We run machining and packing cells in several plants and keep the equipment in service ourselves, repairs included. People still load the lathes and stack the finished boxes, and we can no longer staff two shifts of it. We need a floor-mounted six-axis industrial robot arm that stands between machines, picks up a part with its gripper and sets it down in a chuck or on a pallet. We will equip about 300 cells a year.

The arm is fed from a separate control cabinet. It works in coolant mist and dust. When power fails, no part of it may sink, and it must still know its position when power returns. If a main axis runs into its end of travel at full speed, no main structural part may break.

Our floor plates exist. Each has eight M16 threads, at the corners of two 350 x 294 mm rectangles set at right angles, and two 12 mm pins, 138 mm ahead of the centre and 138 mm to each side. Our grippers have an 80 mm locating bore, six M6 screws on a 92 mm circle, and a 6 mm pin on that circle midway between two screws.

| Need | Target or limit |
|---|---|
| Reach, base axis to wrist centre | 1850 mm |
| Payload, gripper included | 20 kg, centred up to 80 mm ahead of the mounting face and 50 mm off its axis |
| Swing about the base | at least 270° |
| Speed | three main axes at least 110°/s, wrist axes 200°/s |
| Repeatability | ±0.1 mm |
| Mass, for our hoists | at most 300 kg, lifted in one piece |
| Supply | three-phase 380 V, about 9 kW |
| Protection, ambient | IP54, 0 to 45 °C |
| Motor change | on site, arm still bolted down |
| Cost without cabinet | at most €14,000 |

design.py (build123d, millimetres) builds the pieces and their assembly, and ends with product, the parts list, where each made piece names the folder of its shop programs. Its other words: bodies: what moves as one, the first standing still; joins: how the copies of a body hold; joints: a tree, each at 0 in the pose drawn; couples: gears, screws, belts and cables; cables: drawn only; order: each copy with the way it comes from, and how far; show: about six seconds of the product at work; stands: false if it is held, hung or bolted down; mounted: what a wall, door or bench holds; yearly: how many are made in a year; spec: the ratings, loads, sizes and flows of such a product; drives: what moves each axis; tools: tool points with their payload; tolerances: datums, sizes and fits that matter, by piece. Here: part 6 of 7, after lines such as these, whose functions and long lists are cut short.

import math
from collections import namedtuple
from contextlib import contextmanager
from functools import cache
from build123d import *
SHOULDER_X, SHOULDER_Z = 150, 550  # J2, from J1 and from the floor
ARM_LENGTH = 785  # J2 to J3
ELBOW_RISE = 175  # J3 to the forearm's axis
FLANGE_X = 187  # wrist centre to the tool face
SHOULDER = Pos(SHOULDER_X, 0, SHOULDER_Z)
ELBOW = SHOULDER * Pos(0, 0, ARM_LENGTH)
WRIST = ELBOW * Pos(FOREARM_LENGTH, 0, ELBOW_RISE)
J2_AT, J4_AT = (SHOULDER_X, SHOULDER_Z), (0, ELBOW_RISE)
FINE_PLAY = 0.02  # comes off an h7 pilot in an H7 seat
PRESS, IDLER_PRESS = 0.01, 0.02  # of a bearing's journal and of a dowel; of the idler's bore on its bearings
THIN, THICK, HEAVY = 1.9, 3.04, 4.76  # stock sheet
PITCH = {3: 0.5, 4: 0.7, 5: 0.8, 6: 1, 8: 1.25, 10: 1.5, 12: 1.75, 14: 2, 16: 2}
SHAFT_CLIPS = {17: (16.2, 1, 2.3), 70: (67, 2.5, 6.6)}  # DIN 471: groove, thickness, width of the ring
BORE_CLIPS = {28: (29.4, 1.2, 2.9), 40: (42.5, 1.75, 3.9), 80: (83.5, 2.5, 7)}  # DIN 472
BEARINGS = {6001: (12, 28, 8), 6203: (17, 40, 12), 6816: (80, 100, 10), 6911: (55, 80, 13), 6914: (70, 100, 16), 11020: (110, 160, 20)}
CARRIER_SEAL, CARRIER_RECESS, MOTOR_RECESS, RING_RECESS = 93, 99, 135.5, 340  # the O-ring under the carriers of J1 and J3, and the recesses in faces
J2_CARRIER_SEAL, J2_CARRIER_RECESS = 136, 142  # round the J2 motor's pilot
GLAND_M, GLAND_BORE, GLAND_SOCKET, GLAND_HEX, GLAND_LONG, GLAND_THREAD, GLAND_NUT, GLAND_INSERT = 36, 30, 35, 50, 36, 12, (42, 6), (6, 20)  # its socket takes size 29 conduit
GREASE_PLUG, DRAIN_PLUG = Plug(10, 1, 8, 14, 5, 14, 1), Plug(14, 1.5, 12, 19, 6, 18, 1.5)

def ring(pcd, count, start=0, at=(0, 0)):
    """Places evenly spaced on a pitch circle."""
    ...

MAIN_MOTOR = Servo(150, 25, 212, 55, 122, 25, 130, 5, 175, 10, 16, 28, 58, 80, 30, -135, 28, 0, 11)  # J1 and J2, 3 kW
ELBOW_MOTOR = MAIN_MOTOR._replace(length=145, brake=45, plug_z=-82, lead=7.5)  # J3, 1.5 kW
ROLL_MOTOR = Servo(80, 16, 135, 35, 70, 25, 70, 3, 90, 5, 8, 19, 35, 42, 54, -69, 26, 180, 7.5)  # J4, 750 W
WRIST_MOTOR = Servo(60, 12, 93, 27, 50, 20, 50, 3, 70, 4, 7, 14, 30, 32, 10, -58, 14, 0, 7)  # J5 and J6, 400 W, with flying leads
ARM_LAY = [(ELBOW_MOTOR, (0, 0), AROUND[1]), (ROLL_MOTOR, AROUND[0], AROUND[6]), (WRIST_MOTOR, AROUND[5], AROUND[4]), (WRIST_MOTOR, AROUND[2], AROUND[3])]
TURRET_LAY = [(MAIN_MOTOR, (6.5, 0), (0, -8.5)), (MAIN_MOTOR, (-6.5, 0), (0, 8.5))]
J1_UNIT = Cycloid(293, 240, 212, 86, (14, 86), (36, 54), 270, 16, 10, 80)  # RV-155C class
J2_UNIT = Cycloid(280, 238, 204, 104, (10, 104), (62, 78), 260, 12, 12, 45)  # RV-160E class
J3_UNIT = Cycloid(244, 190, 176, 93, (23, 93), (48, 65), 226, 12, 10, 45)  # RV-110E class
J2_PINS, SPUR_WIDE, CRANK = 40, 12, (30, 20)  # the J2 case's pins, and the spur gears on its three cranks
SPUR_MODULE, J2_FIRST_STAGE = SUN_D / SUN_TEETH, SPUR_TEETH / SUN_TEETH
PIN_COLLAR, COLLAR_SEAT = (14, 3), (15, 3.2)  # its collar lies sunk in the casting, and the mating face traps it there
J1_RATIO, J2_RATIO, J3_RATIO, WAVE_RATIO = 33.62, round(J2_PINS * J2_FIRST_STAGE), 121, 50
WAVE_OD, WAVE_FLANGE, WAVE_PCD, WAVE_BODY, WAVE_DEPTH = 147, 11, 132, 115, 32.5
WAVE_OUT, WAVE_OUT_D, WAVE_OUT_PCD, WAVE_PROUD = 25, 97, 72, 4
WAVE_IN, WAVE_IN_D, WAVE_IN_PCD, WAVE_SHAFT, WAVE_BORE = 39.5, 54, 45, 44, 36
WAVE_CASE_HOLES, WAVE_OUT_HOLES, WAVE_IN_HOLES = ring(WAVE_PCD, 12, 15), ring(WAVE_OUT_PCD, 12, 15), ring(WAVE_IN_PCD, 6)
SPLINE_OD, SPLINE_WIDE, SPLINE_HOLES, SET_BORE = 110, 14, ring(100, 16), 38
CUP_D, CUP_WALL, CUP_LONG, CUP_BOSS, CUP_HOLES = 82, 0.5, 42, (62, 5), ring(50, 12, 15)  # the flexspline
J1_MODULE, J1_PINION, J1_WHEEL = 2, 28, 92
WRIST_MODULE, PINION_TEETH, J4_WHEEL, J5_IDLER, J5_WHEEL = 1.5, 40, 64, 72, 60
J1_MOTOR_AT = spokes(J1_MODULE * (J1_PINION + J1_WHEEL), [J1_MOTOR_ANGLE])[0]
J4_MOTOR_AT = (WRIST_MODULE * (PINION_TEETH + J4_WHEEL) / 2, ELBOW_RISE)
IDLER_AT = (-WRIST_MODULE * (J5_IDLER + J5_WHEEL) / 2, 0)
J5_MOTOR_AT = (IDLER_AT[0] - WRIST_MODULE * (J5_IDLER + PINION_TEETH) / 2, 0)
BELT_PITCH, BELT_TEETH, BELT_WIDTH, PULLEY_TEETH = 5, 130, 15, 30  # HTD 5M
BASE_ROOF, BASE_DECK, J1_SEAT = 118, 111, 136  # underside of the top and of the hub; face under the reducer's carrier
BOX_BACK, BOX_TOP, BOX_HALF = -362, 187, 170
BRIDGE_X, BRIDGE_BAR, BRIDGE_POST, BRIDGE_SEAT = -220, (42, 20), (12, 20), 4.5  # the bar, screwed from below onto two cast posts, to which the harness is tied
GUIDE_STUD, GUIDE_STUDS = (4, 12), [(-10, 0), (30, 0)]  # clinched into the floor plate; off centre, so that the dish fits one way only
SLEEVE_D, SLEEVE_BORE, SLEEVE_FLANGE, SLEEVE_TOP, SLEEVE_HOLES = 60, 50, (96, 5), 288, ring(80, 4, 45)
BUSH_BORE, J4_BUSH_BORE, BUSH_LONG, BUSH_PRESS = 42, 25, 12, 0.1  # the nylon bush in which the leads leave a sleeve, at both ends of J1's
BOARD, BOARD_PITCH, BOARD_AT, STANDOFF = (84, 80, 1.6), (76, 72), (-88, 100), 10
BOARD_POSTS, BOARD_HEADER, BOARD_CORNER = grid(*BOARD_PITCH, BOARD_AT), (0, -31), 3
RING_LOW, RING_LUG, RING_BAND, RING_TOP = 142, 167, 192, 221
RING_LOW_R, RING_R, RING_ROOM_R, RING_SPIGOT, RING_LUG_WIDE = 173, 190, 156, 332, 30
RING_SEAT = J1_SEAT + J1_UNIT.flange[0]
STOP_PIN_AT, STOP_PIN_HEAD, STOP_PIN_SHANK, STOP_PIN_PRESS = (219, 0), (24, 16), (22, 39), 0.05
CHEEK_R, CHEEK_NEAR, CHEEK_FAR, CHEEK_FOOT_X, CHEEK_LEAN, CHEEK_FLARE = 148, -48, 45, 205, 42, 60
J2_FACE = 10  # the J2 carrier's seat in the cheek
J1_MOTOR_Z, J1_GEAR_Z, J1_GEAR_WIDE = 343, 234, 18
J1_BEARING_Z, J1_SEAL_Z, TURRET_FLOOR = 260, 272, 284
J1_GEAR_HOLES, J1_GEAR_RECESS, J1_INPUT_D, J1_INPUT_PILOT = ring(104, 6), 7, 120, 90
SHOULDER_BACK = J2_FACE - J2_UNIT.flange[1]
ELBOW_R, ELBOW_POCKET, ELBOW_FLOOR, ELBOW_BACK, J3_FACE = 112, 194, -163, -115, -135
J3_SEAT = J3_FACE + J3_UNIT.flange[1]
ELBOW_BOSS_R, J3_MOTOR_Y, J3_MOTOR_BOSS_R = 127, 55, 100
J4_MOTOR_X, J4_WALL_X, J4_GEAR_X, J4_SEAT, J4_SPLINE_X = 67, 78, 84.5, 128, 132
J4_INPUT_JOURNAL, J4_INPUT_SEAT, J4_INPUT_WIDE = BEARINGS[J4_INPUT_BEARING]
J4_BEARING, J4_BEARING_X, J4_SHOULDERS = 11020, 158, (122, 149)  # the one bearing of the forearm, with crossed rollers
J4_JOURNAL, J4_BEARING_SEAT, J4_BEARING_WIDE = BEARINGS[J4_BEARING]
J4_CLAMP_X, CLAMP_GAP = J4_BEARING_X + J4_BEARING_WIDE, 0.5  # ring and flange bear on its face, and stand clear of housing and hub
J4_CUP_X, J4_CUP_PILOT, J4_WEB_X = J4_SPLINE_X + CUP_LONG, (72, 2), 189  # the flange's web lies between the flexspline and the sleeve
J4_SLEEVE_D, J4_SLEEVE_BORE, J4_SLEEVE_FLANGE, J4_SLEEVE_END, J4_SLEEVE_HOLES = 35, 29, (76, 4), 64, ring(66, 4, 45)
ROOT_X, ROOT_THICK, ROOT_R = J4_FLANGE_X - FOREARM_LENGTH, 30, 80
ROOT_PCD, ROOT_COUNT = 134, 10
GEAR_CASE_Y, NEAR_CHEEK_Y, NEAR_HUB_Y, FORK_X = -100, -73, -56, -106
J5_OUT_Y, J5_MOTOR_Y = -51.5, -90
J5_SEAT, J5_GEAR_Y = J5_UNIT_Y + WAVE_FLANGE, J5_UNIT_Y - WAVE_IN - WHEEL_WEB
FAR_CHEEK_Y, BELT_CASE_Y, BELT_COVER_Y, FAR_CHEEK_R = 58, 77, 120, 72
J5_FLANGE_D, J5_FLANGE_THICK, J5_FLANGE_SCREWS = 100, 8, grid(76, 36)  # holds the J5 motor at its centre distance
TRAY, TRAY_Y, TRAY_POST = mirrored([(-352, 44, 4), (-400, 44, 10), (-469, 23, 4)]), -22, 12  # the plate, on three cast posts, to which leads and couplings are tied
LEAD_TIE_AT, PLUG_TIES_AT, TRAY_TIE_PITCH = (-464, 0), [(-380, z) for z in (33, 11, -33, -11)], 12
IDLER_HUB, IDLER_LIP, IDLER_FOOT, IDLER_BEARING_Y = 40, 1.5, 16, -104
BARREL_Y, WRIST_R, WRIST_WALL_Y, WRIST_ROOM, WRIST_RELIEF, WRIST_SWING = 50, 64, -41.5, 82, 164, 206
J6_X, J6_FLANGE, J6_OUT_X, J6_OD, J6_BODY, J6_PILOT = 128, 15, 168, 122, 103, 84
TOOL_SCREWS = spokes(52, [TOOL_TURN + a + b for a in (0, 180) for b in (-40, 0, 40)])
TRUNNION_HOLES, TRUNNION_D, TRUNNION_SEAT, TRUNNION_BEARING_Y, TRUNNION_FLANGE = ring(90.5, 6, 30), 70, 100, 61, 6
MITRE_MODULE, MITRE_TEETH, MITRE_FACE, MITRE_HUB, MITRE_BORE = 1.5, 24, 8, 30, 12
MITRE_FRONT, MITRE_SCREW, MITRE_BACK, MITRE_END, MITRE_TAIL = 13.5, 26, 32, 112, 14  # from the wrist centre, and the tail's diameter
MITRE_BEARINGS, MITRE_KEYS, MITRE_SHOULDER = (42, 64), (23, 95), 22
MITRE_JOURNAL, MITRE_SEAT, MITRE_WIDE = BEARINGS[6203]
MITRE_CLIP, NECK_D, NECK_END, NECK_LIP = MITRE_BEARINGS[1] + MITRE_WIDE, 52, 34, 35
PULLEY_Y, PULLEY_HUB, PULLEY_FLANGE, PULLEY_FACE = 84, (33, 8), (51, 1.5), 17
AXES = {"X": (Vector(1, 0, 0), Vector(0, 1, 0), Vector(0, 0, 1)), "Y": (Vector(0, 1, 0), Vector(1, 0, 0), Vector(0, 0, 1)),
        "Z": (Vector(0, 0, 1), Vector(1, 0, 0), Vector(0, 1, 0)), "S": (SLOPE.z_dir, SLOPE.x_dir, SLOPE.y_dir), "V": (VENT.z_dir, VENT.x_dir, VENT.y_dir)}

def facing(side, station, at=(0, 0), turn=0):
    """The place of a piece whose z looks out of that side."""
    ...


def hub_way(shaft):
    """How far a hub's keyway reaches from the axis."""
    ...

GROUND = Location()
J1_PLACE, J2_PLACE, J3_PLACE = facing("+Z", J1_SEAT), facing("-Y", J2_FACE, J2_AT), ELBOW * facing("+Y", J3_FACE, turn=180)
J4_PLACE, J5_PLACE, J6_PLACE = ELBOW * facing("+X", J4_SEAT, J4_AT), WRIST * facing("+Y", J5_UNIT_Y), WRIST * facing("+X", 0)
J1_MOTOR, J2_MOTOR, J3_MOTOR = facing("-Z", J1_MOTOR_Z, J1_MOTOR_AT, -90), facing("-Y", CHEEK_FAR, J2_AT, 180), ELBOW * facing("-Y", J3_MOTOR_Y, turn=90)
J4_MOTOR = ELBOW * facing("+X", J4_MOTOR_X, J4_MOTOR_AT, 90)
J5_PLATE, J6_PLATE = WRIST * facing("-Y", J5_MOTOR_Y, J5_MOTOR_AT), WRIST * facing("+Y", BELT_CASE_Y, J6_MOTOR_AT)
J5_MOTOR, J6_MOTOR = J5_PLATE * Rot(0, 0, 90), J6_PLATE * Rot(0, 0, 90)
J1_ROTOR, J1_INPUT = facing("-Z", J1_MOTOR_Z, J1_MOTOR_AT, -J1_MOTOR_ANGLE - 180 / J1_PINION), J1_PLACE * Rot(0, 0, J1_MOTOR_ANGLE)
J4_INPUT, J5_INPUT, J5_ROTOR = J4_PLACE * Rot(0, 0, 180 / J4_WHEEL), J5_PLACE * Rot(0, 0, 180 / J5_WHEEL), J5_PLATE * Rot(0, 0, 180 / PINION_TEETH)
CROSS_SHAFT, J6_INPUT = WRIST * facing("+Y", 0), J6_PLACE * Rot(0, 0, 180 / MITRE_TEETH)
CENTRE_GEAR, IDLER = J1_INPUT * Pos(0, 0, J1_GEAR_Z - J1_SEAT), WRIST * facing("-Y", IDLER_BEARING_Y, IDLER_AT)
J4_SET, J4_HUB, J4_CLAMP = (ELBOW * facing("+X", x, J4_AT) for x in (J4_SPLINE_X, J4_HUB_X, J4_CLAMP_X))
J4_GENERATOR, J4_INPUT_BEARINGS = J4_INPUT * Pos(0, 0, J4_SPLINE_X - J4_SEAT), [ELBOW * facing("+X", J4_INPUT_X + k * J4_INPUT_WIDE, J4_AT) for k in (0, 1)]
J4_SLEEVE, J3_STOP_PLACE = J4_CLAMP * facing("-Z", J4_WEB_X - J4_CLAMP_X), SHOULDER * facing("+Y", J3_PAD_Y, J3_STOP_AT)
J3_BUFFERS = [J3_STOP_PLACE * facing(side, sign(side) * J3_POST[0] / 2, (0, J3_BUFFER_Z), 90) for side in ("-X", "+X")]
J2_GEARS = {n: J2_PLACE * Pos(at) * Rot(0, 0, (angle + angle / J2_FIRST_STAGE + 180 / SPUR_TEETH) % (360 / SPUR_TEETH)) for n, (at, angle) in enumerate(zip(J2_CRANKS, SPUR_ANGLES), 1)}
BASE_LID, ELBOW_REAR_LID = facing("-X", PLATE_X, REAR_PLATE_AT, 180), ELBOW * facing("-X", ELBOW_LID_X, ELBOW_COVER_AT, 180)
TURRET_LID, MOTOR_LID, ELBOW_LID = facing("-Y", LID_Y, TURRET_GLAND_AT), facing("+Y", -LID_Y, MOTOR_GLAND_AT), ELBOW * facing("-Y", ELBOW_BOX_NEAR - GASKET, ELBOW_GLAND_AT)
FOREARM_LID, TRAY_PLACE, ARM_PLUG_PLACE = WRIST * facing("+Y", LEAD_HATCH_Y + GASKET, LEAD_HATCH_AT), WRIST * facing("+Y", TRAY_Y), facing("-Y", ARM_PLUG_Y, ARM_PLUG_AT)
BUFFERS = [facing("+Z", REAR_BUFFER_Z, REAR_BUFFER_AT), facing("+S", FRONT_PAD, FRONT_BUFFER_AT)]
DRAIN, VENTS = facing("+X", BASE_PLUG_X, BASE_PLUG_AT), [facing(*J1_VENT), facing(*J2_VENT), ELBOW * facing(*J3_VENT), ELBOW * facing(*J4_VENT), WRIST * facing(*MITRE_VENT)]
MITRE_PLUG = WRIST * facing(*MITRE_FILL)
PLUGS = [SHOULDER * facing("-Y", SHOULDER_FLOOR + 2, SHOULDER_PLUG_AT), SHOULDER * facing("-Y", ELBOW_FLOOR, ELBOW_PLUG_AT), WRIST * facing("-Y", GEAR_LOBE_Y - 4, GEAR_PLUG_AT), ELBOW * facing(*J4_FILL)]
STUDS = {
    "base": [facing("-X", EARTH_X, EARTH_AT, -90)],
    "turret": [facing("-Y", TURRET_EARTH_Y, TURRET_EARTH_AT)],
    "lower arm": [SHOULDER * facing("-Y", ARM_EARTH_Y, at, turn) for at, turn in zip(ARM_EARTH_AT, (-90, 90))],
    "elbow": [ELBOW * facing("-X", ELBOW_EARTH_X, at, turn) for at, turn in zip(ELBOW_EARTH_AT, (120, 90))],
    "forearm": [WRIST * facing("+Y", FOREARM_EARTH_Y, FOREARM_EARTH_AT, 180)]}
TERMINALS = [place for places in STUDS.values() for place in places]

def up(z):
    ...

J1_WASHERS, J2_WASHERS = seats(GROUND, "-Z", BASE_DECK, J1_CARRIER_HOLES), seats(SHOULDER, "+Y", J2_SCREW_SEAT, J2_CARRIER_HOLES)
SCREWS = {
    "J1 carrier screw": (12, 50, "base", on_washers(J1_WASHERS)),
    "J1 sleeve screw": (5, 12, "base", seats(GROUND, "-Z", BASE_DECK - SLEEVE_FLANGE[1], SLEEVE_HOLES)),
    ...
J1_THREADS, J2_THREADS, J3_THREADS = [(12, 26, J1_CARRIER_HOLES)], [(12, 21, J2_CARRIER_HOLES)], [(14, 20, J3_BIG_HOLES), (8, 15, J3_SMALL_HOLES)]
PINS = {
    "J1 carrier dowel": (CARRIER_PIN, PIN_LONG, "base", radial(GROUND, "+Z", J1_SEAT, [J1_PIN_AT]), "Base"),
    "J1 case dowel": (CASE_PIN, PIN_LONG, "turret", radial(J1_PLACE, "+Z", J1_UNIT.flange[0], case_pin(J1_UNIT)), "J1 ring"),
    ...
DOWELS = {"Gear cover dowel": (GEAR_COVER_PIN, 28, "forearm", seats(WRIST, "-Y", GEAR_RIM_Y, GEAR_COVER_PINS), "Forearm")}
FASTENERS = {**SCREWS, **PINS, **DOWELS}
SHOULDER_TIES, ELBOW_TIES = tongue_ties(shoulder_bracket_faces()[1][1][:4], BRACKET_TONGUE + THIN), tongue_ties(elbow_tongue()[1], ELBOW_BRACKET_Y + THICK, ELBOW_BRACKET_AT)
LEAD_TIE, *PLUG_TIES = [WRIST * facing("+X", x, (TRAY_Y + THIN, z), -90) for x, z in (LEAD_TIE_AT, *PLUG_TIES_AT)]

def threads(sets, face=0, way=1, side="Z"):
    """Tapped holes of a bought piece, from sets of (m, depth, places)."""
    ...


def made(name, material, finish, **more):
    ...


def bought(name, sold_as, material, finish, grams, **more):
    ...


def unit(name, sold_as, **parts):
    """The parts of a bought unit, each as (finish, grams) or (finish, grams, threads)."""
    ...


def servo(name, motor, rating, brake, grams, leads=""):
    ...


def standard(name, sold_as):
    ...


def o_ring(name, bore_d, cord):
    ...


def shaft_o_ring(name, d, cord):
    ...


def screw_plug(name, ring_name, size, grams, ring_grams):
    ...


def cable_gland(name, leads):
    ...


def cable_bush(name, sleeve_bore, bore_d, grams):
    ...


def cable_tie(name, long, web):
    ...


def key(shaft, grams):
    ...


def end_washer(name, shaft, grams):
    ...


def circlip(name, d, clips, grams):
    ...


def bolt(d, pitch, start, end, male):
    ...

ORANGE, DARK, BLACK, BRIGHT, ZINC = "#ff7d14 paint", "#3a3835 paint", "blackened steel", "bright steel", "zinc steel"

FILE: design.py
# The gears' bar is bought quenched and tempered, 28 to 32 HRC. Their teeth are cut last, on the ground bore, and meet no heat after: ISO 7.
# At the drives' peaks their flanks bear 580 MPa (J1) and 410 or less (wrist), of the 750 that this steel endures.
CAST, GEAR_STEEL, SHEET = "aluminium A356", "alloy steel 42CrMo4", "steel DC01"  # each casting leaves the foundry in temper T6
PIECES = {
    **made("Base", CAST, DARK),
    **{k: v for name in ("J1 ring", "Turret", "Lower arm", "Elbow housing", "Forearm", "Gear cover", "Belt cover", "Wrist body") for k, v in made(name, CAST, ORANGE).items()},
    **{k: v for name in ("J1 pinion", "Centre gear", "J4 pinion", "J4 wheel", "J5 pinion", "Idler", "J5 wheel") for k, v in made(name, GEAR_STEEL, BRIGHT).items()},
    **{k: v for name in ("J1 sleeve", "J4 sleeve", "Idler pin", "Mitre shaft", "Bearing spacer", "Trunnion", "J4 hub", "J4 flange") for k, v in made(name, "steel C45", BRIGHT).items()},
    **{k: v for name in ("Floor plate", "Turret cover", "Gland plate", "Elbow cover", "Hatch", "Forearm hatch", "Shoulder bracket", "Elbow bracket", "Cable anchor") for k, v in made(name, SHEET, DARK).items()},
    **made("Connector plate", SHEET, ORANGE),
    **made("Motor plate", "mild steel S235", ZINC),
    **made("Stop block", "mild steel S235", DARK),
    **made("J1 stop pin", "alloy steel 42CrMo4", BLACK),
    **made("Buffer", "PA6", "#b6b9e6 plastic"),
    **made("J3 stop", "mild steel S235", DARK),
    **made("J3 buffer", "PA6", "#b6b9e6 plastic"),
    **made("J3 seat plate", "steel C45", ORANGE),
    **made("Base tie bar", "mild steel S235", ZINC),
    **made("J1 loop guide", "HDPE", "black plastic"),
    **made("Forearm tray", SHEET, ZINC),
    **made("J4 input housing", "aluminium 6061-T6", "aluminium"),
    **made("J5 motor flange", "aluminium 6061-T6", "aluminium"),
    **made("J4 ring", "alloy steel 42CrMo4", DARK),
    **made("Bearing housing", "aluminium 6061-T6", ORANGE),
    **made("Tool flange", "steel C45", DARK),
    **{k: v for name in ("Base", "Turret", "Gland", "Elbow", "Forearm", "Gear", "Belt") for k, v in made(f"{name} gasket", "rubber NBR", "black rubber").items()},
    **made("Battery board", "FR4", "green plastic"),

    **servo("Main motor", MAIN_MOTOR, "3 kW, 380 V, 14.3 N m, 3000 rpm top", 20, (10500, 3200, 2400, 400)),
    **servo("J3 motor", ELBOW_MOTOR, "1.5 kW, 380 V, 7.2 N m, 3000 rpm top", 10, (6400, 2100, 1900, 400)),
    **servo("J4 motor", ROLL_MOTOR, "750 W, 220 V, 2.4 N m, 3000 rpm", 3.2, (2100, 750, 600, 150)),
    **servo("Wrist motor", WRIST_MOTOR, "400 W, 220 V, 1.27 N m, 3000 rpm", 1.5, (1000, 330, 330, 90), ", 0.3 m flying leads"),

    **unit("J1 reducer", f"cycloidal reducer, hollow, size 155C, {J1_RATIO} to 1, 1470 N m, main bearing 7056 N m, input gear on one ball bearing", carrier=(BRIGHT, 16500, threads(J1_THREADS)), case=("grey steel", 11500),
           input=(BRIGHT, 2400, threads([(6, 12, J1_GEAR_HOLES)], J1_GEAR_Z + J1_GEAR_RECESS - J1_SEAT, -1))),
    **unit("J2 reducer", f"cycloidal reducer, size 160E, {J2_RATIO} to 1, 1568 N m, main bearing 3920 N m", carrier=(BRIGHT, 13700, threads(J2_THREADS)), case=(DARK, 9600),
           gear=(BRIGHT, 700), input=(BRIGHT, 1000)),
    **unit("J3 reducer", f"cycloidal reducer, size 110E, {J3_RATIO} to 1, 1078 N m, main bearing 2940 N m", carrier=(ORANGE, 10200, threads(J3_THREADS)), case=(ORANGE, 5800), input=(BRIGHT, 1400)),
    **unit("J4 reducer", f"strain wave reducer, hollow component set 32, {WAVE_RATIO} to 1, 76 N m, bore {SET_BORE}", circular_spline=("grey steel", 420), flexspline=(BRIGHT, 120), wave_generator=(BRIGHT, 420)),
    **unit("J5 reducer", f"strain wave reducer, hollow unit 32, {WAVE_RATIO} to 1, 76 N m, bore {WAVE_BORE}, with crossed roller bearing", housing=("grey steel", 3060),
           output=(BRIGHT, 900, threads([(5, 7.5, WAVE_OUT_HOLES)], WAVE_OUT, -1)), input=(BRIGHT, 400, threads([(4, 5.5, WAVE_IN_HOLES)], -WAVE_IN))),
    **unit("J6 reducer", f"strain wave reducer, unit 25, {WAVE_RATIO} to 1, 39 N m, with crossed roller bearing", housing=(DARK, 1200),
           output=(DARK, 650, threads([(6, 12, TOOL_SCREWS)], J6_OUT_X, -1)), input=(BRIGHT, 250)),
    **unit("Centre bearing", "ball bearing 6816-2RS, 80 x 100 x 10", inner_ring=(BRIGHT, 70), outer_ring=(BRIGHT, 82)),
    **unit("J4 bearing", "crossed roller bearing 110 x 160 x 20, split outer ring, sealed, 54 kN, tilting moment 3600 N m", inner_ring=(BRIGHT, 660), outer_ring=(BRIGHT, 900)),
    **unit("J4 input bearing", "ball bearing 6911-ZZ, 55 x 80 x 13", inner_ring=(BRIGHT, 80), outer_ring=(BRIGHT, 105)),
    **unit("Trunnion bearing", "ball bearing 6914-2RS, 70 x 100 x 16", inner_ring=(BRIGHT, 150), outer_ring=(BRIGHT, 190)),
    **bought("Centre bearing wave spring", "wave spring washer for a 100 bearing bore, 99 x 93 x 0.5, 4 waves, 4.5 free, 30 N at 2 high", "spring steel", BLACK, 3.5, flexible=True),
    **unit("Shaft bearing", "ball bearing 6203-2RS, 17 x 40 x 12, clearance C3", inner_ring=(BRIGHT, 28), outer_ring=(BRIGHT, 37)),
    **unit("Idler bearing", "ball bearing 6001-2RS, 12 x 28 x 8, clearance C3", inner_ring=(BRIGHT, 9), outer_ring=(BRIGHT, 13)),
    **bought("Mitre gear", f"mitre gear module {MITRE_MODULE}, {MITRE_TEETH} teeth, bore {MITRE_BORE}, keyway, hardened", "steel C45", BLACK, 85,
             threads=threads([(4, MITRE_HUB / 2 - hub_way(MITRE_BORE), [(0, MITRE_SCREW)])], MITRE_HUB / 2, -1, "X")),
    **bought("Pulley", f"timing pulley HTD 5M, {PULLEY_TEETH} teeth, {BELT_WIDTH} mm belt, bore {MITRE_TAIL}, keyway", "aluminium 6061", "aluminium", 95,
             threads=threads([(5, PULLEY_HUB[0] / 2 - hub_way(MITRE_TAIL), [(0, PULLEY_HUB[1] / 2)])], PULLEY_HUB[0] / 2, -1, "X")),
    **bought("Timing belt 5M", f"timing belt HTD 5M, {BELT_WIDTH} wide, endless, {BELT_PITCH * BELT_TEETH} long, {BELT_TEETH} teeth", "rubber", "black rubber", 33, flexible=True),
    **bought("J1 sleeve seal", "rotary shaft seal 60 x 80 x 8, type A, nbr", "rubber", "black rubber", 39),
    **bought("J4 sleeve seal", "rotary shaft seal 35 x 47 x 7, type A, nbr", "rubber", "black rubber", 12),
    **bought("J4 hub seal", "rotary shaft seal 120 x 150 x 12, type A, nbr", "rubber", "black rubber", 130),
    **bought("Mitre seal", "rotary shaft seal 22 x 35 x 7, type A, nbr", "rubber", "black rubber", 9),
    **shaft_o_ring("Sleeve O-ring", SLEEVE_D, 2), **shaft_o_ring("J4 sleeve O-ring", J4_SLEEVE_D, 2), **shaft_o_ring("Wave O-ring", WAVE_BODY, 2), **shaft_o_ring("J5 flange O-ring", J5_FLANGE_D, 2),
    **shaft_o_ring("J1 O-ring", J1_UNIT.body, 3), **shaft_o_ring("J2 O-ring", J2_UNIT.body, 3), **shaft_o_ring("J3 O-ring", J3_UNIT.body, 3),
    **o_ring("Carrier O-ring", CARRIER_SEAL, 3), **o_ring("J2 carrier O-ring", J2_CARRIER_SEAL, 3), **o_ring("Motor O-ring", MAIN_MOTOR.pilot, 2), **o_ring("Turret O-ring", RING_SPIGOT, 3),
    **key(MITRE_BORE, 2), **key(MITRE_TAIL, 4), **key(ROLL_MOTOR.shaft, 7), **key(MAIN_MOTOR.shaft, 17),
    **end_washer("J1 pinion washer", MAIN_MOTOR.shaft, 19), **end_washer("J4 pinion washer", ROLL_MOTOR.shaft, 5), **end_washer("J5 pinion washer", WRIST_MOTOR.shaft, 4),
    **end_washer("J6 input washer", MITRE_TAIL, 4), **standard("Carrier washer", "ISO7089 M12"), **standard("Forearm washer", "ISO7089 M8"),
    **standard("Guide stud", f"STUD M{GUIDE_STUD[0]}x{GUIDE_STUD[1]}"), **standard("Guide lock nut", f"ISO10511 M{GUIDE_STUD[0]}"),
    **bought("Guide washer", "large washer ISO7093 M4, 12 x 1", "mild steel S235", ZINC, 0.8),
    **bought("Idler washer", "washer NF E 25-514 M6, 14 x 1.6", "mild steel S235", ZINC, 1.5),
    **circlip("Shaft circlip", MITRE_JOURNAL, SHAFT_CLIPS, 0.8), **circlip("Trunnion circlip", TRUNNION_D, SHAFT_CLIPS, 22),
    **circlip("Bore circlip", MITRE_SEAT, BORE_CLIPS, 4.7), **circlip("Idler circlip", BEARINGS[6001][1], BORE_CLIPS, 1.8), **circlip("J4 input circlip", J4_INPUT_SEAT, BORE_CLIPS, 22),
    **standard("Mitre set screw", "ISO4026 M4x6"), **standard("Pulley set screw", "ISO4026 M5x6"),
    **screw_plug("Grease plug", "Plug ring", GREASE_PLUG, 7.3, 0.6), **screw_plug("Drain plug", "Drain ring", DRAIN_PLUG, 20, 1.3),
    **{k: v for name in ("Vent plug", "Mitre grease plug") for k, v in bought(name, "taper screw plug DIN906 M10x1, steel, hexagon socket 5", "mild steel S235", BLACK, 3.9,
                                                                              threads=bolt(GREASE_PLUG.m, GREASE_PLUG.pitch, 0, -GREASE_PLUG.length, True)).items()},
    **cable_gland("Conduit gland", 2 * len(ARM_LAY) + 1), **cable_gland("Motor gland", 2 * len(TURRET_LAY)),
    **cable_tie("Base tie", 200, HEAVY), **cable_tie("Turret tie", 140, HEAVY), **cable_tie("Shoulder tie", 200, THIN), **cable_tie("Elbow tie", 200, THICK),
    **cable_tie("Forearm tie", 140, THIN), **cable_tie("Plug tie", 140, THIN),
    **cable_bush("J1 cable bush", SLEEVE_BORE, BUSH_BORE, 14), **cable_bush("J4 cable bush", J4_SLEEVE_BORE, J4_BUSH_BORE, 2.5),
    **bought("Power coupling", "in-line M12 power plug and socket, mated, keyed, 5 pins and earth, 8 A 630 V", "PA6", "black plastic", 16),
    **bought("Encoder coupling", "in-line M12 signal plug and socket, mated, keyed, screened, 8 pins, 2 A 30 V", "PA6", "black plastic", 16),
    **bought("Arm coupling", "modular panel socket with cable clamp and latching plug, mated, keyed, crimp contacts: 24 and earth at 16 A 500 V, 4 screened inserts of 8", "PA6", "black plastic", 90),
    **bought("Gland nut", f"locknut M{GLAND_M} x 1.5, nylon", "PA6", "black plastic", 4, threads=bolt(GLAND_M, 1.5, 0, -GLAND_NUT[1], False)),
    **bought("Grommet", "rubber grommet, blind, for a 30 mm hole, 30 x 24, 2 mm panel", "rubber", "black rubber", 4.7, flexible=True),
    **bought("Power connector", "heavy-duty connector 24 B, bulkhead housing, 46 pins and earth, 16 A 500 V", "aluminium", "grey paint", 330),
    **bought("Encoder connector", "heavy-duty connector 24 B, bulkhead housing, 64 pins, 10 A 250 V", "aluminium", "grey paint", 310),
    **bought("Connector gasket", "flange gasket for a 24 B bulkhead housing, NBR", "rubber NBR", "black rubber", 3),
    **bought("Standoff", f"brass spacer M3 x {STANDOFF}, hexagon 5.5, tapped through", "brass", "brass", 1.8, threads=bolt(3, PITCH[3], 0, STANDOFF, False)),
    **bought("Earth terminal", "crimp ring terminal M5, bare, 2.5-6 mm2", "copper, tinned", "tin", 1.4),
    **bought("Earth lock washer", "toothed lock washer DIN 6797 A M5, 10 x 0.6", "spring steel", ZINC, 0.2),
    **{name: {"bought": f"ISO4762 M{m}x{length}", "finish": BLACK} for name, (m, length, *_) in SCREWS.items()},
    **{name: {"bought": f"ISO2338 {d}x{length}", "finish": BLACK} for name, (d, length, *_) in DOWELS.items()},
    **{k: v for name, (d, length, *_) in PINS.items()
       for k, v in bought(name, f"diamond locating pin, hardened, {d} x {length}, with collar {PIN_COLLAR[0]} x {PIN_COLLAR[1]}", "steel C45", BLACK, round(0.006 * d * d * length)).items()},
}


def copies(*names):
    """A name without a number is its first copy, or all screws or dowels of that set."""
    return [copy for name in names for copy in ([name] if name.rpartition("-")[2].isdigit() else [f"{name}-{k + 1}" for k in range(len(FASTENERS[name][3]) if name in FASTENERS else 1)])]


def numbered(name, first, count):
    return [f"{name}-{first + k}" for k in range(count)]


def on_studs(body, name):
    """The copies of terminal or washer on a body's earth screws."""
    return [f"{name}-{TERMINALS.index(place) + 1}" for place in STUDS[body]]


def earthing(body):
    return on_studs(body, "Earth terminal") + on_studs(body, "Earth lock washer")


def still(name, n=1):
    return [f"{name} {part}-{n}" for part in ("stator", "brake", "encoder")]


def whole_motor(name, n=1):
    return [*still(name, n), f"{name} rotor-{n}"]


def rings(name, n=1):
    return [f"{name} inner ring-{n}", f"{name} outer ring-{n}"]


def on_shaft(n):
    return [f"{name}-{n}" for name in ("Mitre shaft", "Mitre gear", "Key 4", "Mitre set screw", "Bearing spacer", "Shaft circlip")] + [f"Key 5-{n + 2}"] + [f"Shaft bearing inner ring-{2 * n - k}" for k in (0, 1)]


J1_WASHER_SET, J2_WASHER_SET = numbered("Carrier washer", 1, len(J1_WASHERS)), numbered("Carrier washer", len(J1_WASHERS) + 1, len(J2_WASHERS))
SHOULDER_TIE_SET, ELBOW_TIE_SET = numbered("Shoulder tie", 1, len(SHOULDER_TIES)), numbered("Elbow tie", 1, len(ELBOW_TIES))
COUPLING_SET, PLUG_TIE_SET = [f"{kind} coupling-{n}" for n in (1, 2) for kind in ("Power", "Encoder")], numbered("Plug tie", 1, len(PLUG_TIES))
ROOT_WASHER_SET = numbered("Forearm washer", 1, ROOT_COUNT)
GUIDE_STUD_SET, GUIDE_WASHER_SET, GUIDE_NUT_SET = (numbered(f"Guide {name}", 1, len(GUIDE_STUDS)) for name in ("stud", "washer", "lock nut"))
BODIES = {
    "base": ["Base"],
    "turret": ["Turret", "J1 ring", "J1 reducer case", "J1 O-ring", "Centre bearing outer ring", "Centre bearing wave spring", "J1 sleeve seal", "J1 stop pin", "Arm coupling", "Turret cover", "Cable anchor", "Gland plate-1", "Conduit gland-1", "Motor gland",
               "Gland nut-1", "Gland nut-2", "Buffer-1", "Buffer-2", *still("Main motor"), *still("Main motor", 2), "J2 reducer carrier",
               "Turret O-ring", "J2 carrier O-ring", "Motor O-ring-1", "Motor O-ring-2", "Vent plug-1", "Vent plug-2", "Turret tie", "Turret gasket", "Gland gasket-1", *J2_WASHER_SET, *earthing("turret")],
    "J1 input": ["Centre gear", "J1 reducer input", "Centre bearing inner ring"],
    "J1 rotor": ["Main motor rotor-1", "Key 8-1", "J1 pinion", "J1 pinion washer"],
    "J2 rotor": ["Main motor rotor-2", "Key 8-2", "J2 reducer input"],
    **{f"J2 gear {n}": [f"J2 reducer gear-{n}"] for n in J2_GEARS},
    "lower arm": ["Lower arm", "J2 reducer case", "J2 O-ring", "Shoulder bracket", "Hatch", "Elbow bracket", "J3 reducer carrier", "Carrier O-ring-2", "J3 seat plate", "J3 stop", "J3 buffer-1", "J3 buffer-2",
                  "Grease plug-1", "Grease plug-2", "Plug ring-1", "Plug ring-2", *SHOULDER_TIE_SET, *ELBOW_TIE_SET, *earthing("lower arm")],
    "elbow": ["Elbow housing", "J3 reducer case", "J3 O-ring", *still("J3 motor"), "Elbow cover", "Grommet", "Gland plate-2", "Conduit gland-2", "Gland nut-3", "Motor O-ring-3", "Vent plug-3",
              "J4 input housing", *numbered("J4 input bearing outer ring", 1, 2), "J4 input circlip", "J4 reducer circular spline", "Grease plug-4", "Plug ring-4", "Vent plug-4",
              "Wave O-ring-1", *still("J4 motor"), "J4 sleeve seal", "J4 hub seal", "J4 bearing outer ring", "J4 ring", "Elbow gasket", "Gland gasket-2", *earthing("elbow")],
    "J3 rotor": ["J3 motor rotor", "Key 8-3", "J3 reducer input"],
    "J4 input": ["J4 wheel", "J4 reducer wave generator", *numbered("J4 input bearing inner ring", 1, 2)],
    "J4 rotor": ["J4 motor rotor", "Key 6", "J4 pinion", "J4 pinion washer"],
    "forearm": ["Forearm", "J4 reducer flexspline", "J4 hub", "J4 bearing inner ring", "J4 flange", "J4 sleeve", "J4 sleeve O-ring", "J4 cable bush",
                *ROOT_WASHER_SET, "Forearm gasket", "Forearm hatch", "Forearm tray", "Forearm tie", *PLUG_TIE_SET, *COUPLING_SET, *earthing("forearm"),
                "J5 reducer housing", "Wave O-ring-2", "Idler pin", "Idler bearing inner ring-1", "Idler bearing inner ring-2", "Idler washer",
                "J5 motor flange", "J5 flange O-ring", "Motor plate", *still("Wrist motor"), *still("Wrist motor", 2), "Gear gasket", "Gear cover", "Grease plug-3", "Plug ring-3", "Timing belt 5M", "Belt gasket", "Belt cover", "Trunnion bearing outer ring"],
    "J5 input": ["J5 reducer input", "J5 wheel"],
    "J5 idler": ["Idler", "Idler bearing outer ring-1", "Idler bearing outer ring-2", "Idler circlip"],
    "J5 rotor": ["Wrist motor rotor-1", "Key 5-1", "J5 pinion", "J5 pinion washer"],
    "J6 rotor": ["Wrist motor rotor-2", "Key 5-2", "Pulley-1", "Pulley set screw-1"],
    "wrist": ["Wrist body", "J5 reducer output", "Trunnion", "Trunnion bearing inner ring", "Trunnion circlip", "Bearing housing", "J6 reducer housing", "Bore circlip-1", "Bore circlip-2", "Vent plug-5", "Mitre grease plug",
              "Mitre seal-1", "Mitre seal-2", *[f"Shaft bearing outer ring-{n}" for n in (1, 2, 3, 4)]],
    "cross shaft": [*on_shaft(1), "Pulley-2", "Pulley set screw-2"],
    "J6 input": [*on_shaft(2), "J6 reducer input", "J6 input washer"],
    "flange": ["Tool flange", "J6 reducer output"],
}


def hinge(name, on, moves, place, axis, span=None):
    return {"name": name, "type": "hinge", "on": on, "moves": moves, "at": tuple(place.position), "axis": tuple(AXES[axis][0]), **({"range": span} if span else {})}


def spindle(name, on, place, axis):
    return hinge(name, on, name, place, axis)


def geared(follows, drive, ratio, follower, driver, **more):
    return {"follows": follows, "drive": drive, "ratio": ratio, "between": copies(follower, driver), **more}


def drive(joint, motor, n, rated, peak, speed, **more):
    return {"joint": joint, "by": [f"{motor} stator-{n}", f"{motor} rotor-{n}"], "rated": rated, "peak": peak, "speed": speed, "brake": True, **more}


# ---------------------------------------------------------------- order of assembly
def put(names, place=None, travel=0, side="+Z"):
    """A step: those copies come in from that side of a place."""
    step = {"put": [copy for name in ([names] if isinstance(names, str) else names) for copy in ([name] if name[0] == "@" else copies(name))]}
    way = place and (place * facing(side, 0)).z_axis.direction
    return {**step, "from": [round(c, 4) for c in way], "travel": travel} if place else step


def fasten(name):
    _, length, _, places, *_ = FASTENERS[name]
    return put(name, places[0], length + 2)


def fasten_each(name):
    """Screws that stand round a piece, one after the other."""
    _, length, _, places = SCREWS[name]
    return [put(f"{name}-{k}", place, length + 2) for k, place in enumerate(places, 1)]


def aside(name, steps, place, travel, side="+Z"):
    """A group that is built aside, and then put in."""
    return [{"group": name, "steps": steps}, put("@" + name, place, travel, side)]


def sealed(name, parts, o_ring_copy, place, side):
    return [put([f"{name} {part}" for part in parts]), put(o_ring_copy, place, 40, side)]


def keyed_motor(name, n, key_copy, rotor):
    return [put(whole_motor(name, n)), put(key_copy, rotor, 10, "+X")]


def with_pinion(joint, rotor, travel):
    return [put(f"{joint} pinion", rotor, travel), put(f"{joint} pinion washer", rotor, travel), fasten(f"{joint} pinion screw, thread lock")]


def with_input(joint, rotor):
    return [put(f"{joint} reducer input", rotor, 60), fasten(f"{joint} draw bolt, thread lock")]


def earthed(body, screws_name, travel, slide=0):
    """slide: how far a terminal's barrel is pushed in behind the edge of its window."""
    ways = [[place.z_axis.direction * 3, *([place.x_axis.direction * -slide] if slide else []), place.z_axis.direction * travel] for place in STUDS[body]]
    terminals = [{"put": [name], "path": [[round(c, 3) for c in move] for move in way]} for name, way in zip(on_studs(body, "Earth terminal"), ways)]
    return [*terminals, put(on_studs(body, "Earth lock washer"), STUDS[body][0], travel), fasten(screws_name)]


def with_gland(gland_copy, n, lid):
    return [put(gland_copy, lid, 15), put(f"Gland nut-{n}", lid, 15, "-Z")]


def main_motor(name, n, joint, rotor):
    return [*keyed_motor(name, n, f"Key 8-{joint}", rotor), put(f"Motor O-ring-{joint}", rotor, 65)]


def plugged(n):
    return [put(f"Plug ring-{n}", PLUGS[n - 1], 10), put(f"Grease plug-{n}", PLUGS[n - 1], 10)]


def tie(*names):
    return {"put": copies(*names), "in_place": "tied"}


def tied_down(coupling, its_tie, at):
    """A coupling is mated outside the hatch, and laid through the window's middle onto the tray."""
    return [{"put": [coupling], "path": [[0, 20, 0], [0, 0, -at[1]], [0, 80, 0]]}, tie(its_tie)]


def dropped_in(washer, outward):
    """A washer is laid in its scoop from the side, and pushed onto its seat."""
    return {"put": [washer], "path": [[5, 0, 0], [0, *[round(c, 2) for c in outward]]]}


def cartridge(n, housing, shaft):
    """A mitre shaft in its two bearings, with its seal and its gear."""
    stack = [put(f"Mitre shaft-{n}"), put(rings("Shaft bearing", 2 * n - 1), shaft, 80), put(f"Bearing spacer-{n}", shaft, 70), put(rings("Shaft bearing", 2 * n), shaft, 50), put(f"Shaft circlip-{n}", shaft, 40)]
    return [put(housing), *aside(f"mitre shaft {n}", stack, shaft, 120), put(f"Bore circlip-{n}", shaft, 55), put(f"Mitre seal-{n}", shaft, 30, "-Z"),
            put(f"Key 4-{n}", shaft, 5, "+X"), put(f"Mitre gear-{n}", shaft, 22, "-Z"), put(f"Mitre set screw-{n}", shaft, 10, "+X")]


CYCLOID, WAVE = ("carrier", "case"), ("housing", "output", "input")
TURRET_STEPS = [
    put("Turret"), put("J1 sleeve seal", GROUND, 25, "-Z"), put("Centre bearing wave spring", GROUND, 15, "-Z"), fasten("J1 ring dowel"), put("J1 stop pin", GROUND, 42, "-Z"),
    *aside("J1 gearing", [put("J1 ring"), fasten("J1 case dowel"), *aside("J1 reducer", sealed("J1 reducer", (*CYCLOID, "input"), "J1 O-ring", GROUND, "-Z"), GROUND, 95), fasten("J1 case screw"),
                          put("Centre gear", GROUND, 15), fasten("Centre gear screw"), put(rings("Centre bearing"), GROUND, 15), put("Turret O-ring", GROUND, 55)], GROUND, 55, "-Z"),
    fasten("J1 ring screw")]
FLOOR_STEPS = [put("Floor plate"), put(GUIDE_STUD_SET, GROUND, 15, "-Z"), put("J1 loop guide", GROUND, 15), put(GUIDE_WASHER_SET, GROUND, 40), put(GUIDE_NUT_SET, GROUND, 40)]
CONNECTOR_STEPS = [
    put("Connector plate"), put(["Connector gasket-1", "Connector gasket-2"], GROUND, 5, "-X"), put(["Power connector", "Encoder connector"], GROUND, 25, "-X"), fasten("Connector screw"),
    put([f"Standoff-{k + 1}" for k in range(len(BOARD_POSTS))], GROUND, 5, "+X"), fasten("Standoff screw"), put("Battery board", GROUND, 5, "+X"), fasten("Board screw")]
ARM_STEPS = [
    put("Lower arm"), fasten("J2 case dowel"), fasten("J3 carrier dowel"), *aside("J2 reducer", sealed("J2 reducer", (*CYCLOID, *numbered("gear", 1, len(J2_GEARS))), "J2 O-ring", GROUND, "-Y"), GROUND, 35, "+Y"), fasten("J2 case screw"),
    put("J3 stop", J3_STOP_PLACE, 15), fasten("J3 stop screw"), *[put(f"J3 buffer-{n}", place, 12) for n, place in enumerate(J3_BUFFERS, 1)], *fasten_each("J3 buffer screw")]
J4_INPUT_STEPS = [
    put("J4 input housing"), put("Wave O-ring-1", GROUND, 40, "-X"), *[put(rings("J4 input bearing", n), GROUND, 45, "+X") for n in (1, 2)], put("J4 input circlip", GROUND, 20, "+X"),
    put("J4 wheel", GROUND, 40, "-X"), put("J4 reducer wave generator", GROUND, 20, "+X"), fasten("J4 generator screw"), put("J4 reducer circular spline", GROUND, 20, "+X"), fasten("J4 spline screw")]
ELBOW_STEPS = [
    put("Elbow housing"), fasten("J3 case dowel"), *aside("J3 reducer", sealed("J3 reducer", CYCLOID, "J3 O-ring", GROUND, "+Y"), GROUND, 70, "-Y"), fasten("J3 case screw"), put("J4 sleeve seal", GROUND, 100, "+X"),
    *aside("J4 input", J4_INPUT_STEPS, GROUND, 100, "+X"), fasten("J4 reducer screw"), put("J4 hub seal", GROUND, 35, "+X"),
    *aside("J4 bearing", [put("J4 hub"), put(rings("J4 bearing"), GROUND, 25, "+X")], GROUND, 40, "+X"), put("J4 ring", GROUND, 15, "+X"), fasten("J4 ring screw"),
    *aside("J4 output", [put("J4 flange"), put("J4 reducer flexspline", GROUND, 5, "-X"), fasten("J4 flexspline screw")], GROUND, 60, "+X"), fasten("J4 flange screw"),
    *aside("J4 sleeve", [put("J4 sleeve"), put("J4 sleeve O-ring", GROUND, 130, "-X"), put("J4 cable bush", GROUND, 15, "-X")], GROUND, 140, "+X"), fasten("J4 sleeve screw"),
    *aside("J4 motor", [*keyed_motor("J4 motor", 1, "Key 6", J4_MOTOR), *with_pinion("J4", J4_MOTOR, 35)], GROUND, 50, "-X"), fasten("J4 motor screw")]
FOREARM_STEPS = [
    put("Forearm"), {"put": ["Forearm tray-1"], "path": [[0, -TRAY_Y, 0], [ROOT_X - TRAY[0][0] - 10, 0, 0]]}, fasten("Forearm tray screw"), fasten("Forearm dowel"), fasten("Gear cover dowel"),
    put("Wrist body", GROUND, 160, "+X"),
    *aside("J5 reducer", [*sealed("J5 reducer", WAVE, "Wave O-ring-2", GROUND, "+Y"), put("J5 wheel", GROUND, 10, "-Y"), fasten("J5 wheel screw")], GROUND, 55, "-Y"), fasten("J5 output screw"),
    *aside("cross shaft", cartridge(1, "Trunnion", CROSS_SHAFT), GROUND, 70, "+Y"), fasten("Trunnion screw"), put(rings("Trunnion bearing"), GROUND, 55, "+Y"), put("Trunnion circlip", GROUND, 40, "+Y"),
    fasten("J5 reducer screw"),  # last, when the wrist has centred the reducer on its far bearing
    *aside("J6 shaft", [*cartridge(2, "Bearing housing", J6_INPUT), {"put": ["Key 5-4"], "path": [tuple(J6_INPUT.x_axis.direction * 5), [50, 0, 0]]},
                        put("J6 reducer input", J6_INPUT, 55), put("J6 input washer", J6_INPUT, 35), fasten("J6 input screw, thread lock")], GROUND, 110, "+X"),
    put(["J6 reducer housing", "J6 reducer output"], GROUND, 45, "+X"), fasten("J6 reducer screw"), fasten("Wrist zero mark"), fasten("Wrist clip screw"),
    put("Tool flange", GROUND, 10, "+X"), fasten("Tool flange screw"), fasten("Flange zero mark"),
    *aside("J5 motor", [*keyed_motor("Wrist motor", 1, "Key 5-1", J5_ROTOR), put("J5 motor flange", J5_PLATE, 35), fasten("J5 motor screw"), put("J5 flange O-ring", J5_PLATE, 35),
                        *with_pinion("J5", J5_ROTOR, 30)], GROUND, 130, "-Y"), fasten("J5 flange screw"),
    put("Idler pin", IDLER, 10), *aside("idler", [put("Idler"), put(rings("Idler bearing", 1), IDLER, 25), put(rings("Idler bearing", 2), IDLER, 15), put("Idler circlip", IDLER, 8)], IDLER, 22),
    put("Idler washer", IDLER, 8), fasten("Idler screw"), put("Gear gasket", GROUND, 32, "-Y"), put("Gear cover", GROUND, 32, "-Y"), fasten("Gear cover screw"),
    *plugged(3), fasten("Gear vent screw"), put("Mitre grease plug", MITRE_PLUG, 10),
    *aside("J6 motor", [*keyed_motor("Wrist motor", 2, "Key 5-2", J6_PLATE), put("Motor plate", J6_PLATE, 35), fasten("J6 motor screw"), put("Pulley-1", J6_PLATE, 26), put("Pulley set screw-1", J6_PLATE, 10, "+X")], GROUND, 120, "+Y"),
    put("Key 5-3", CROSS_SHAFT, 6, "+X"), put("Pulley-2", CROSS_SHAFT, 30), put("Pulley set screw-2", CROSS_SHAFT, 10, "+X"),
    {"put": ["Timing belt 5M-1"], "in_place": "wound"},  # endless: it goes on with the second pulley, and the motor plate is pulled back with 130 N and locked
    fasten("J6 plate screw"), put("Belt gasket", GROUND, 40, "+Y"), put("Belt cover", GROUND, 40, "+Y"), fasten("Belt cover screw")]

# The floor plate, the cable anchor's foot, the J4 and J5 motors, the end of the J4 hub and the flanges of forearm and wrist take a bead of liquid gasket
# Each gear room is filled last with semi-fluid grease (NLGI 00), through its plug: J1 up to its vent, the others by weight to 80%, with the vent open and turned up. The air left takes up its expansion.
# It is renewed the same way. The flexspline and the seals' lips are greased as they go in. The motors are bought with a lip seal on the shaft.
# The turret with the base is lifted by an eye bolt in its cheek, and the whole robot, with all axes at zero, by one in the elbow.
# The harness is two looms, which meet at the arm coupling. Their leads come with the motors' plugs on, and are drawn in from that end by their crimped contacts, which then click into
# the coupling or the base's connectors; conduit and gland inserts are slit, and close round them. The wrist motors' flying leads are laid back to the forearm's hatch, and are plugged there.
# The J1 loop is coiled from below. The floor plate goes on with the guide's mouth to the rear, and the loop is laid against the guide's wall through the rear window, and then tied.
ORDER = [
    put("Base"), {"put": ["Base tie bar-1"], "path": [[0, 0, 50], [BOX_BACK - BRIDGE_X - BRIDGE_BAR[0], 0, 0]]}, fasten("Tie bar screw"), put("Stop block", GROUND, 20), fasten("Stop block screw"),
    fasten("J1 carrier dowel"), put("Carrier O-ring-1", GROUND, 10), *aside("turret", TURRET_STEPS, GROUND, 60), put(J1_WASHER_SET, GROUND, 120, "-Z"), fasten("J1 carrier screw"),
    *aside("J1 sleeve", [put("J1 sleeve"), put("Sleeve O-ring", GROUND, 175), put("J1 cable bush-1", GROUND, 15), put("J1 cable bush-2", GROUND, 15, "-Z")], GROUND, 300, "-Z"), fasten("J1 sleeve screw"), put("Drain ring", DRAIN, 10), put("Drain plug", DRAIN, 14),
    *aside("J1 motor", [*main_motor("Main motor", 1, 1, J1_ROTOR), *with_pinion("J1", J1_ROTOR, 60)], GROUND, 115), fasten("J1 motor screw"),
    put("Buffer-1", BUFFERS[0], 12), fasten("Rear buffer screw"), put("Buffer-2", BUFFERS[1], 12), fasten("Front buffer screw"),
    fasten("J2 carrier dowel"), put("J2 carrier O-ring", GROUND, 65, "-Y"), *aside("lower arm", ARM_STEPS, GROUND, 100, "-Y"), put(J2_WASHER_SET, GROUND, 20, "+Y"), fasten("J2 carrier screw"),
    *aside("J2 motor", [*main_motor("Main motor", 2, 2, J2_MOTOR), *with_input("J2", J2_MOTOR)], GROUND, 155, "+Y"), fasten("J2 motor screw"),
    put("Carrier O-ring-2", GROUND, 30, "+Y"), *aside("elbow", ELBOW_STEPS, GROUND, 50, "+Y"), put("J3 seat plate", GROUND, 90, "-Y"), fasten("J3 large screw"), fasten("J3 small screw"),
    *aside("J3 motor", [*main_motor("J3 motor", 1, 3, J3_MOTOR), *with_input("J3", J3_MOTOR)], GROUND, 205, "+Y"), fasten("J3 motor screw"), *plugged(1), *plugged(2),
    *aside("forearm", FOREARM_STEPS, GROUND, 15, "+X"), *[dropped_in(*washer) for washer in zip(ROOT_WASHER_SET, ring(50, ROOT_COUNT, 90))], *fasten_each("Forearm screw"),
    *plugged(4), *[put(f"Vent plug-{n}", place, 10) for n, place in enumerate(VENTS, 1)],
    *earthed("forearm", "Forearm earth screw", 90, 14), tie("Forearm tie"), *[step for parts in zip(COUPLING_SET, PLUG_TIE_SET, PLUG_TIES_AT) for step in tied_down(*parts)],
    put("Forearm gasket", FOREARM_LID, 5), put("Forearm hatch", FOREARM_LID, 5), fasten("Forearm hatch screw"),
    put("Arm coupling", ARM_PLUG_PLACE, 150), fasten("Arm coupling screw"),
    *earthed("turret", "Turret earth screw", 80), *earthed("lower arm", "Arm earth screw", 70, 5), *earthed("elbow", "Elbow earth screw", 80),
    put("Shoulder bracket", GROUND, 70, "-Y"), put("Shoulder bracket screw, thread lock", GROUND, 70, "-Y"), {"put": ["Elbow bracket-1"], "path": [[0, 1, 0], [0, 0, 62], [0, -40, 0]]}, fasten("Elbow bracket screw"),
    tie(*SHOULDER_TIE_SET), tie(*ELBOW_TIE_SET), put("Hatch", GROUND, 5, "-Y"), fasten("Hatch screw, thread lock"),
    put("Turret gasket", TURRET_LID, 5), put("Gland gasket-1", MOTOR_LID, 5), put("Gland gasket-2", ELBOW_LID, 5), put("Elbow gasket", ELBOW_REAR_LID, 5), put("Base gasket", BASE_LID, 5),
    *aside("turret cover", [put("Turret cover"), *with_gland("Conduit gland-1", 1, TURRET_LID), put("Cable anchor", GROUND, 5, "+Y"), fasten("Anchor screw"), tie("Turret tie")], TURRET_LID, 85), fasten("Turret cover screw"),
    *aside("turret gland", [put("Gland plate-1"), *with_gland("Motor gland", 2, MOTOR_LID)], MOTOR_LID, 15), fasten("Turret gland screw"),
    *aside("elbow gland", [put("Gland plate-2"), *with_gland("Conduit gland-2", 3, ELBOW_LID)], ELBOW_LID, 15), fasten("Elbow gland screw"),
    *aside("elbow cover", [put("Elbow cover"), put("Grommet", GROUND, 8, "-X")], GROUND, 5, "-X"), fasten("Elbow cover screw"),
    *aside("floor plate", FLOOR_STEPS, GROUND, 50, "-Z"), fasten("Floor plate screw"), tie("Base tie"), *earthed("base", "Earth screw", 45),
    *aside("connector plate", CONNECTOR_STEPS, GROUND, 40, "-X"), fasten("Connector plate screw")]


def seat(at, d, zone=0, size="H7"):
    """A seat by a point on its axis; zone: the diameter, about its piece's first seat, in which that axis lies."""
    return {"at": at, "d": d, "size": size, **({"position": zone} if zone else {})}


def press_seat(z, d, over, limits):
    """A seat on a turned piece's axis, drawn that much over its nominal size d; limits: those of its ISO 286 fit, from d."""
    return seat((0, 0, z), d + over, size=[round(limit - over, 3) for limit in limits])


# By piece: a point on the face that its first seat stands on, and the seats of its reducers, bearings, motors and gears.
SEATS = {
    "Base": ((J1_UNIT.carrier / 2 - 4, 0, J1_SEAT), [seat((0, 0, J1_SEAT + 2), J1_UNIT.carrier), seat((0, 0, BASE_DECK + 8), SLEEVE_D, 0.04)]),
    "J1 ring": ((J1_UNIT.body / 2 + 4, 0, RING_SEAT), [seat((0, 0, RING_SEAT - 5), J1_UNIT.body), seat((0, 0, RING_TOP + 2), RING_SPIGOT - FINE_PLAY, 0.06, "h7")]),
    "Turret": ((RING_R, 0, RING_TOP),
               [seat((0, 0, RING_TOP + 4), RING_SPIGOT), seat((0, 0, J1_BEARING_Z + 5), BEARINGS[6816][1] + FINE_PLAY, 0.06), seat((*J1_MOTOR_AT, J1_MOTOR_Z - 4), MAIN_MOTOR.pilot, 0.06),
                seat((SHOULDER_X, J2_FACE - 2, SHOULDER_Z), J2_UNIT.carrier, 0.06), seat((SHOULDER_X, CHEEK_FAR - 4, SHOULDER_Z), MAIN_MOTOR.pilot, 0.06)]),
    "Lower arm": ((J2_UNIT.body / 2 + 3, SHOULDER_BACK, 0), [seat((0, SHOULDER_BACK - 5, 0), J2_UNIT.body), seat((0, J3_FACE + 5, ARM_LENGTH), J3_UNIT.carrier)]),
    "Elbow housing": ((J4_BEARING_X, J4_BEARING_SEAT / 2 - 3, ELBOW_RISE),
                      [seat((J4_BEARING_X + 5, *J4_AT), J4_BEARING_SEAT), seat((J4_SEAT - 5, *J4_AT), WAVE_BODY, 0.05), seat((J4_MOTOR_X + 2, *J4_MOTOR_AT), ROLL_MOTOR.pilot, 0.05),
                       seat((0, J3_SEAT + 5, 0), J3_UNIT.body, 0.05), seat((0, J3_MOTOR_Y - 4, 0), ELBOW_MOTOR.pilot, 0.05)]),
    "J4 input housing": ((WAVE_OD / 2 - 2, 0, 0), [seat((0, 0, -12), WAVE_BODY - FINE_PLAY, size="h6"), seat((0, 0, -12), J4_INPUT_SEAT, 0.03), seat((0, 0, WAVE_FLANGE - 3), SPLINE_OD, 0.03)]),
    "J4 flange": ((J4_SHOULDERS[0] / 2 - 2, 0, 0), [seat((0, 0, -1), J4_JOURNAL - FINE_PLAY, size="h6"), seat((0, 0, J4_CUP_X - J4_CLAMP_X - 1), CUP_BOSS[0], 0.03)]),
    "Forearm": ((WAVE_BODY / 2 + 4, J5_SEAT, 0),
                [seat((0, J5_SEAT + 5, 0), WAVE_BODY), seat((0, BELT_CASE_Y - 5, 0), TRUNNION_SEAT, 0.04), seat((IDLER_AT[0], GEAR_CASE_Y + 3, 0), IDLER_FOOT, 0.04),
                 seat((J5_MOTOR_AT[0], J5_MOTOR_Y - 4, 0), J5_FLANGE_D, 0.04)]),
    "Wrist body": ((WAVE_OUT_D / 2 - 4, J5_OUT_Y, 0), [seat((0, J5_OUT_Y - 1, 0), WAVE_OUT_D), seat((0, BARREL_Y - 5, 0), WRIST_ROOM, 0.04)])}
# Tight at both limits: the bearing rings that turn under their load and are not clamped, and the stop pin, which hangs in its lug.
PRESS_SEATS = {
    "Centre gear": press_seat(J1_BEARING_Z - J1_GEAR_Z + 5, BEARINGS[6816][0], PRESS, (0.002, 0.015)),  # k5
    "Mitre shaft": press_seat(MITRE_BEARINGS[0] + 5, MITRE_JOURNAL, PRESS, (0.001, 0.012)),  # k6
    "Idler": press_seat(5, BEARINGS[6001][1], -IDLER_PRESS, (-0.024, -0.011)),  # N6
    "J1 stop pin": press_seat(STOP_PIN_SHANK[1] / 2, STOP_PIN_SHANK[0], STOP_PIN_PRESS, (0.035, 0.056))}  # s7
TOLERANCES = {name: {"datums": [face, features[0]["at"]], "features": features} for name, (face, features) in SEATS.items()}
TOLERANCES.update({name: {"features": [feature]} for name, feature in PRESS_SEATS.items()})

product = {
    "name": "Six-axis industrial robot arm, 1850 mm reach",
    "yearly": 300,
    "pieces": PIECES,
    "bodies": {body: copies(*names, *[name for name, row in FASTENERS.items() if row[2] == body]) for body, names in BODIES.items()},
    "joins": [["J1 sleeve seal-1", "Turret-1", "press"], ["Centre bearing inner ring-1", "Centre gear-1", "press"], ["J1 stop pin-1", "Turret-1", "press"], ["J4 sleeve seal-1", "Elbow housing-1", "press"],
              ["J4 hub seal-1", "Elbow housing-1", "press"], ["Mitre seal-1", "Trunnion-1", "press"], ["Mitre seal-2", "Bearing housing-1", "press"],
              *[[f"Shaft bearing inner ring-{2 * n - k}", f"Mitre shaft-{n}", "press"] for n in (1, 2) for k in (0, 1)], *[[race, "Idler-1", "press"] for race in numbered("Idler bearing outer ring", 1, 2)],
              ["J1 cable bush-1", "J1 sleeve-1", "press"], ["J4 cable bush-1", "J4 sleeve-1", "press"], *[[pin, f"{row[4]}-1", "press"] for name, row in (PINS | DOWELS).items() for pin in copies(name)],
              ["J1 cable bush-2", "J1 sleeve-1", "press"], *[[stud, "Floor plate-1", "press"] for stud in GUIDE_STUD_SET],
              ["Base tie-1", "Base tie bar-1", "tie"], ["Turret tie-1", "Cable anchor-1", "tie"], ["Forearm tie-1", "Forearm tray-1", "tie"],
              *[[band, name, "tie"] for band, coupling in zip(PLUG_TIE_SET, COUPLING_SET) for name in ("Forearm tray-1", coupling)],
              *[[name, "Shoulder bracket-1", "tie"] for name in SHOULDER_TIE_SET], *[[name, "Elbow bracket-1", "tie"] for name in ELBOW_TIE_SET]],
    # The ranges are the controller's. Hard stops lie past them: J1 at 174 each way, J2 at -95 and 148, J3 at -133 and 82; J4 to J6 have none.
    # Each stop takes a crash at full speed, with the arm stretched and 20 kg on it, and is then replaced. J1, 830 J: the block's tongue bends 55 degrees at 29 kN,
    # which pin, lug (64 kN) and slot (70 kN) bear. J2, 470 J: a buffer is crushed 8 mm at 78 MPa. J3: a buffer is crushed and the post bends, which spares the elbow's lug.
    "joints": [
        hinge("J1", "base", "turret", J1_PLACE, "Z", [-165, 165]),
        hinge("J2", "turret", "lower arm", SHOULDER, "Y", [-90, 145]),
        hinge("J3", "lower arm", "elbow", ELBOW, "Y", [-130, 80]),
        hinge("J4", "elbow", "forearm", J4_CLAMP * up(-J4_BEARING_WIDE / 2), "X", [-170, 170]),
        hinge("J5", "forearm", "wrist", WRIST, "Y", [-120, 120]),
        hinge("J6", "wrist", "flange", J6_PLACE * up(J6_OUT_X), "X", [-360, 360]),
        spindle("J1 input", "turret", CENTRE_GEAR, "Z"), spindle("J1 rotor", "turret", J1_MOTOR, "Z"),
        *[spindle(f"J2 gear {n}", "turret", place * up(J2_UNIT.length - SPUR_WIDE), "Y") for n, place in J2_GEARS.items()], spindle("J2 rotor", "turret", J2_MOTOR, "Y"), spindle("J3 rotor", "elbow", J3_MOTOR, "Y"),
        spindle("J4 input", "elbow", J4_INPUT_BEARINGS[1], "X"), spindle("J4 rotor", "elbow", J4_MOTOR, "X"),
        spindle("J5 input", "forearm", J5_PLACE, "Y"), spindle("J5 idler", "forearm", IDLER, "Y"), spindle("J5 rotor", "forearm", J5_MOTOR, "Y"),
        spindle("J6 input", "wrist", J6_PLACE * up(MITRE_CLIP), "X"), spindle("cross shaft", "wrist", CROSS_SHAFT * up(MITRE_CLIP), "Y"), spindle("J6 rotor", "forearm", J6_MOTOR, "Y")],
    "couples": [
        geared("J1 input", "J1", -J1_RATIO, "J1 reducer input", "J1 reducer carrier", unit=True),
        geared("J1 rotor", "J1 input", -J1_WHEEL / J1_PINION, "J1 pinion", "Centre gear"),
        *[geared(f"J2 gear {n}", "J2", J2_PINS, f"J2 reducer gear-{n}", "J2 reducer case", unit=True) for n in J2_GEARS],
        geared("J2 rotor", "J2 gear 1", -J2_FIRST_STAGE, "J2 reducer input", "J2 reducer gear-1"),
        geared("J3 rotor", "J3", -J3_RATIO, "J3 reducer input", "J3 reducer carrier", unit=True),
        geared("J4 input", "J4", -WAVE_RATIO, "J4 reducer wave generator", "J4 reducer flexspline", unit=True),
        geared("J4 rotor", "J4 input", -J4_WHEEL / PINION_TEETH, "J4 pinion", "J4 wheel"),
        geared("J5 input", "J5", -WAVE_RATIO, "J5 reducer input", "J5 reducer output", unit=True),
        geared("J5 idler", "J5 input", -J5_WHEEL / J5_IDLER, "Idler", "J5 wheel"),
        geared("J5 rotor", "J5 idler", -J5_IDLER / PINION_TEETH, "J5 pinion", "Idler"),
        geared("J6 input", "J6", -WAVE_RATIO, "J6 reducer input", "J6 reducer output", unit=True),
        geared("cross shaft", "J6 input", -1, "Mitre gear-1", "Mitre gear-2"),
        # J5 carries the cross shaft round with it, so the J6 motor also turns one degree for each of J5
        {"follows": "J6 rotor", "drive": "cross shaft", "between": ["Pulley-1", "Pulley-2"], "belt": "Timing belt 5M-1"}],
    "drives": [
        drive("J1", "Main motor", 1, 980, 2450, 149), drive("J2", "Main motor", 2, 1568, 3900, 125), drive("J3", "J3 motor", 1, 690, 2000, 148),
        drive("J4", "J4 motor", 1, 76, 216, 225), drive("J5", "Wrist motor", 1, 65, 195, 225), drive("J6", "Wrist motor", 2, 39, 98, 360, **{"with": "J5"})],
    "tools": [{"on": "Tool flange-1", "at": tuple((J6_PLACE * up(FLANGE_X)).position), "payload_kg": 20}],
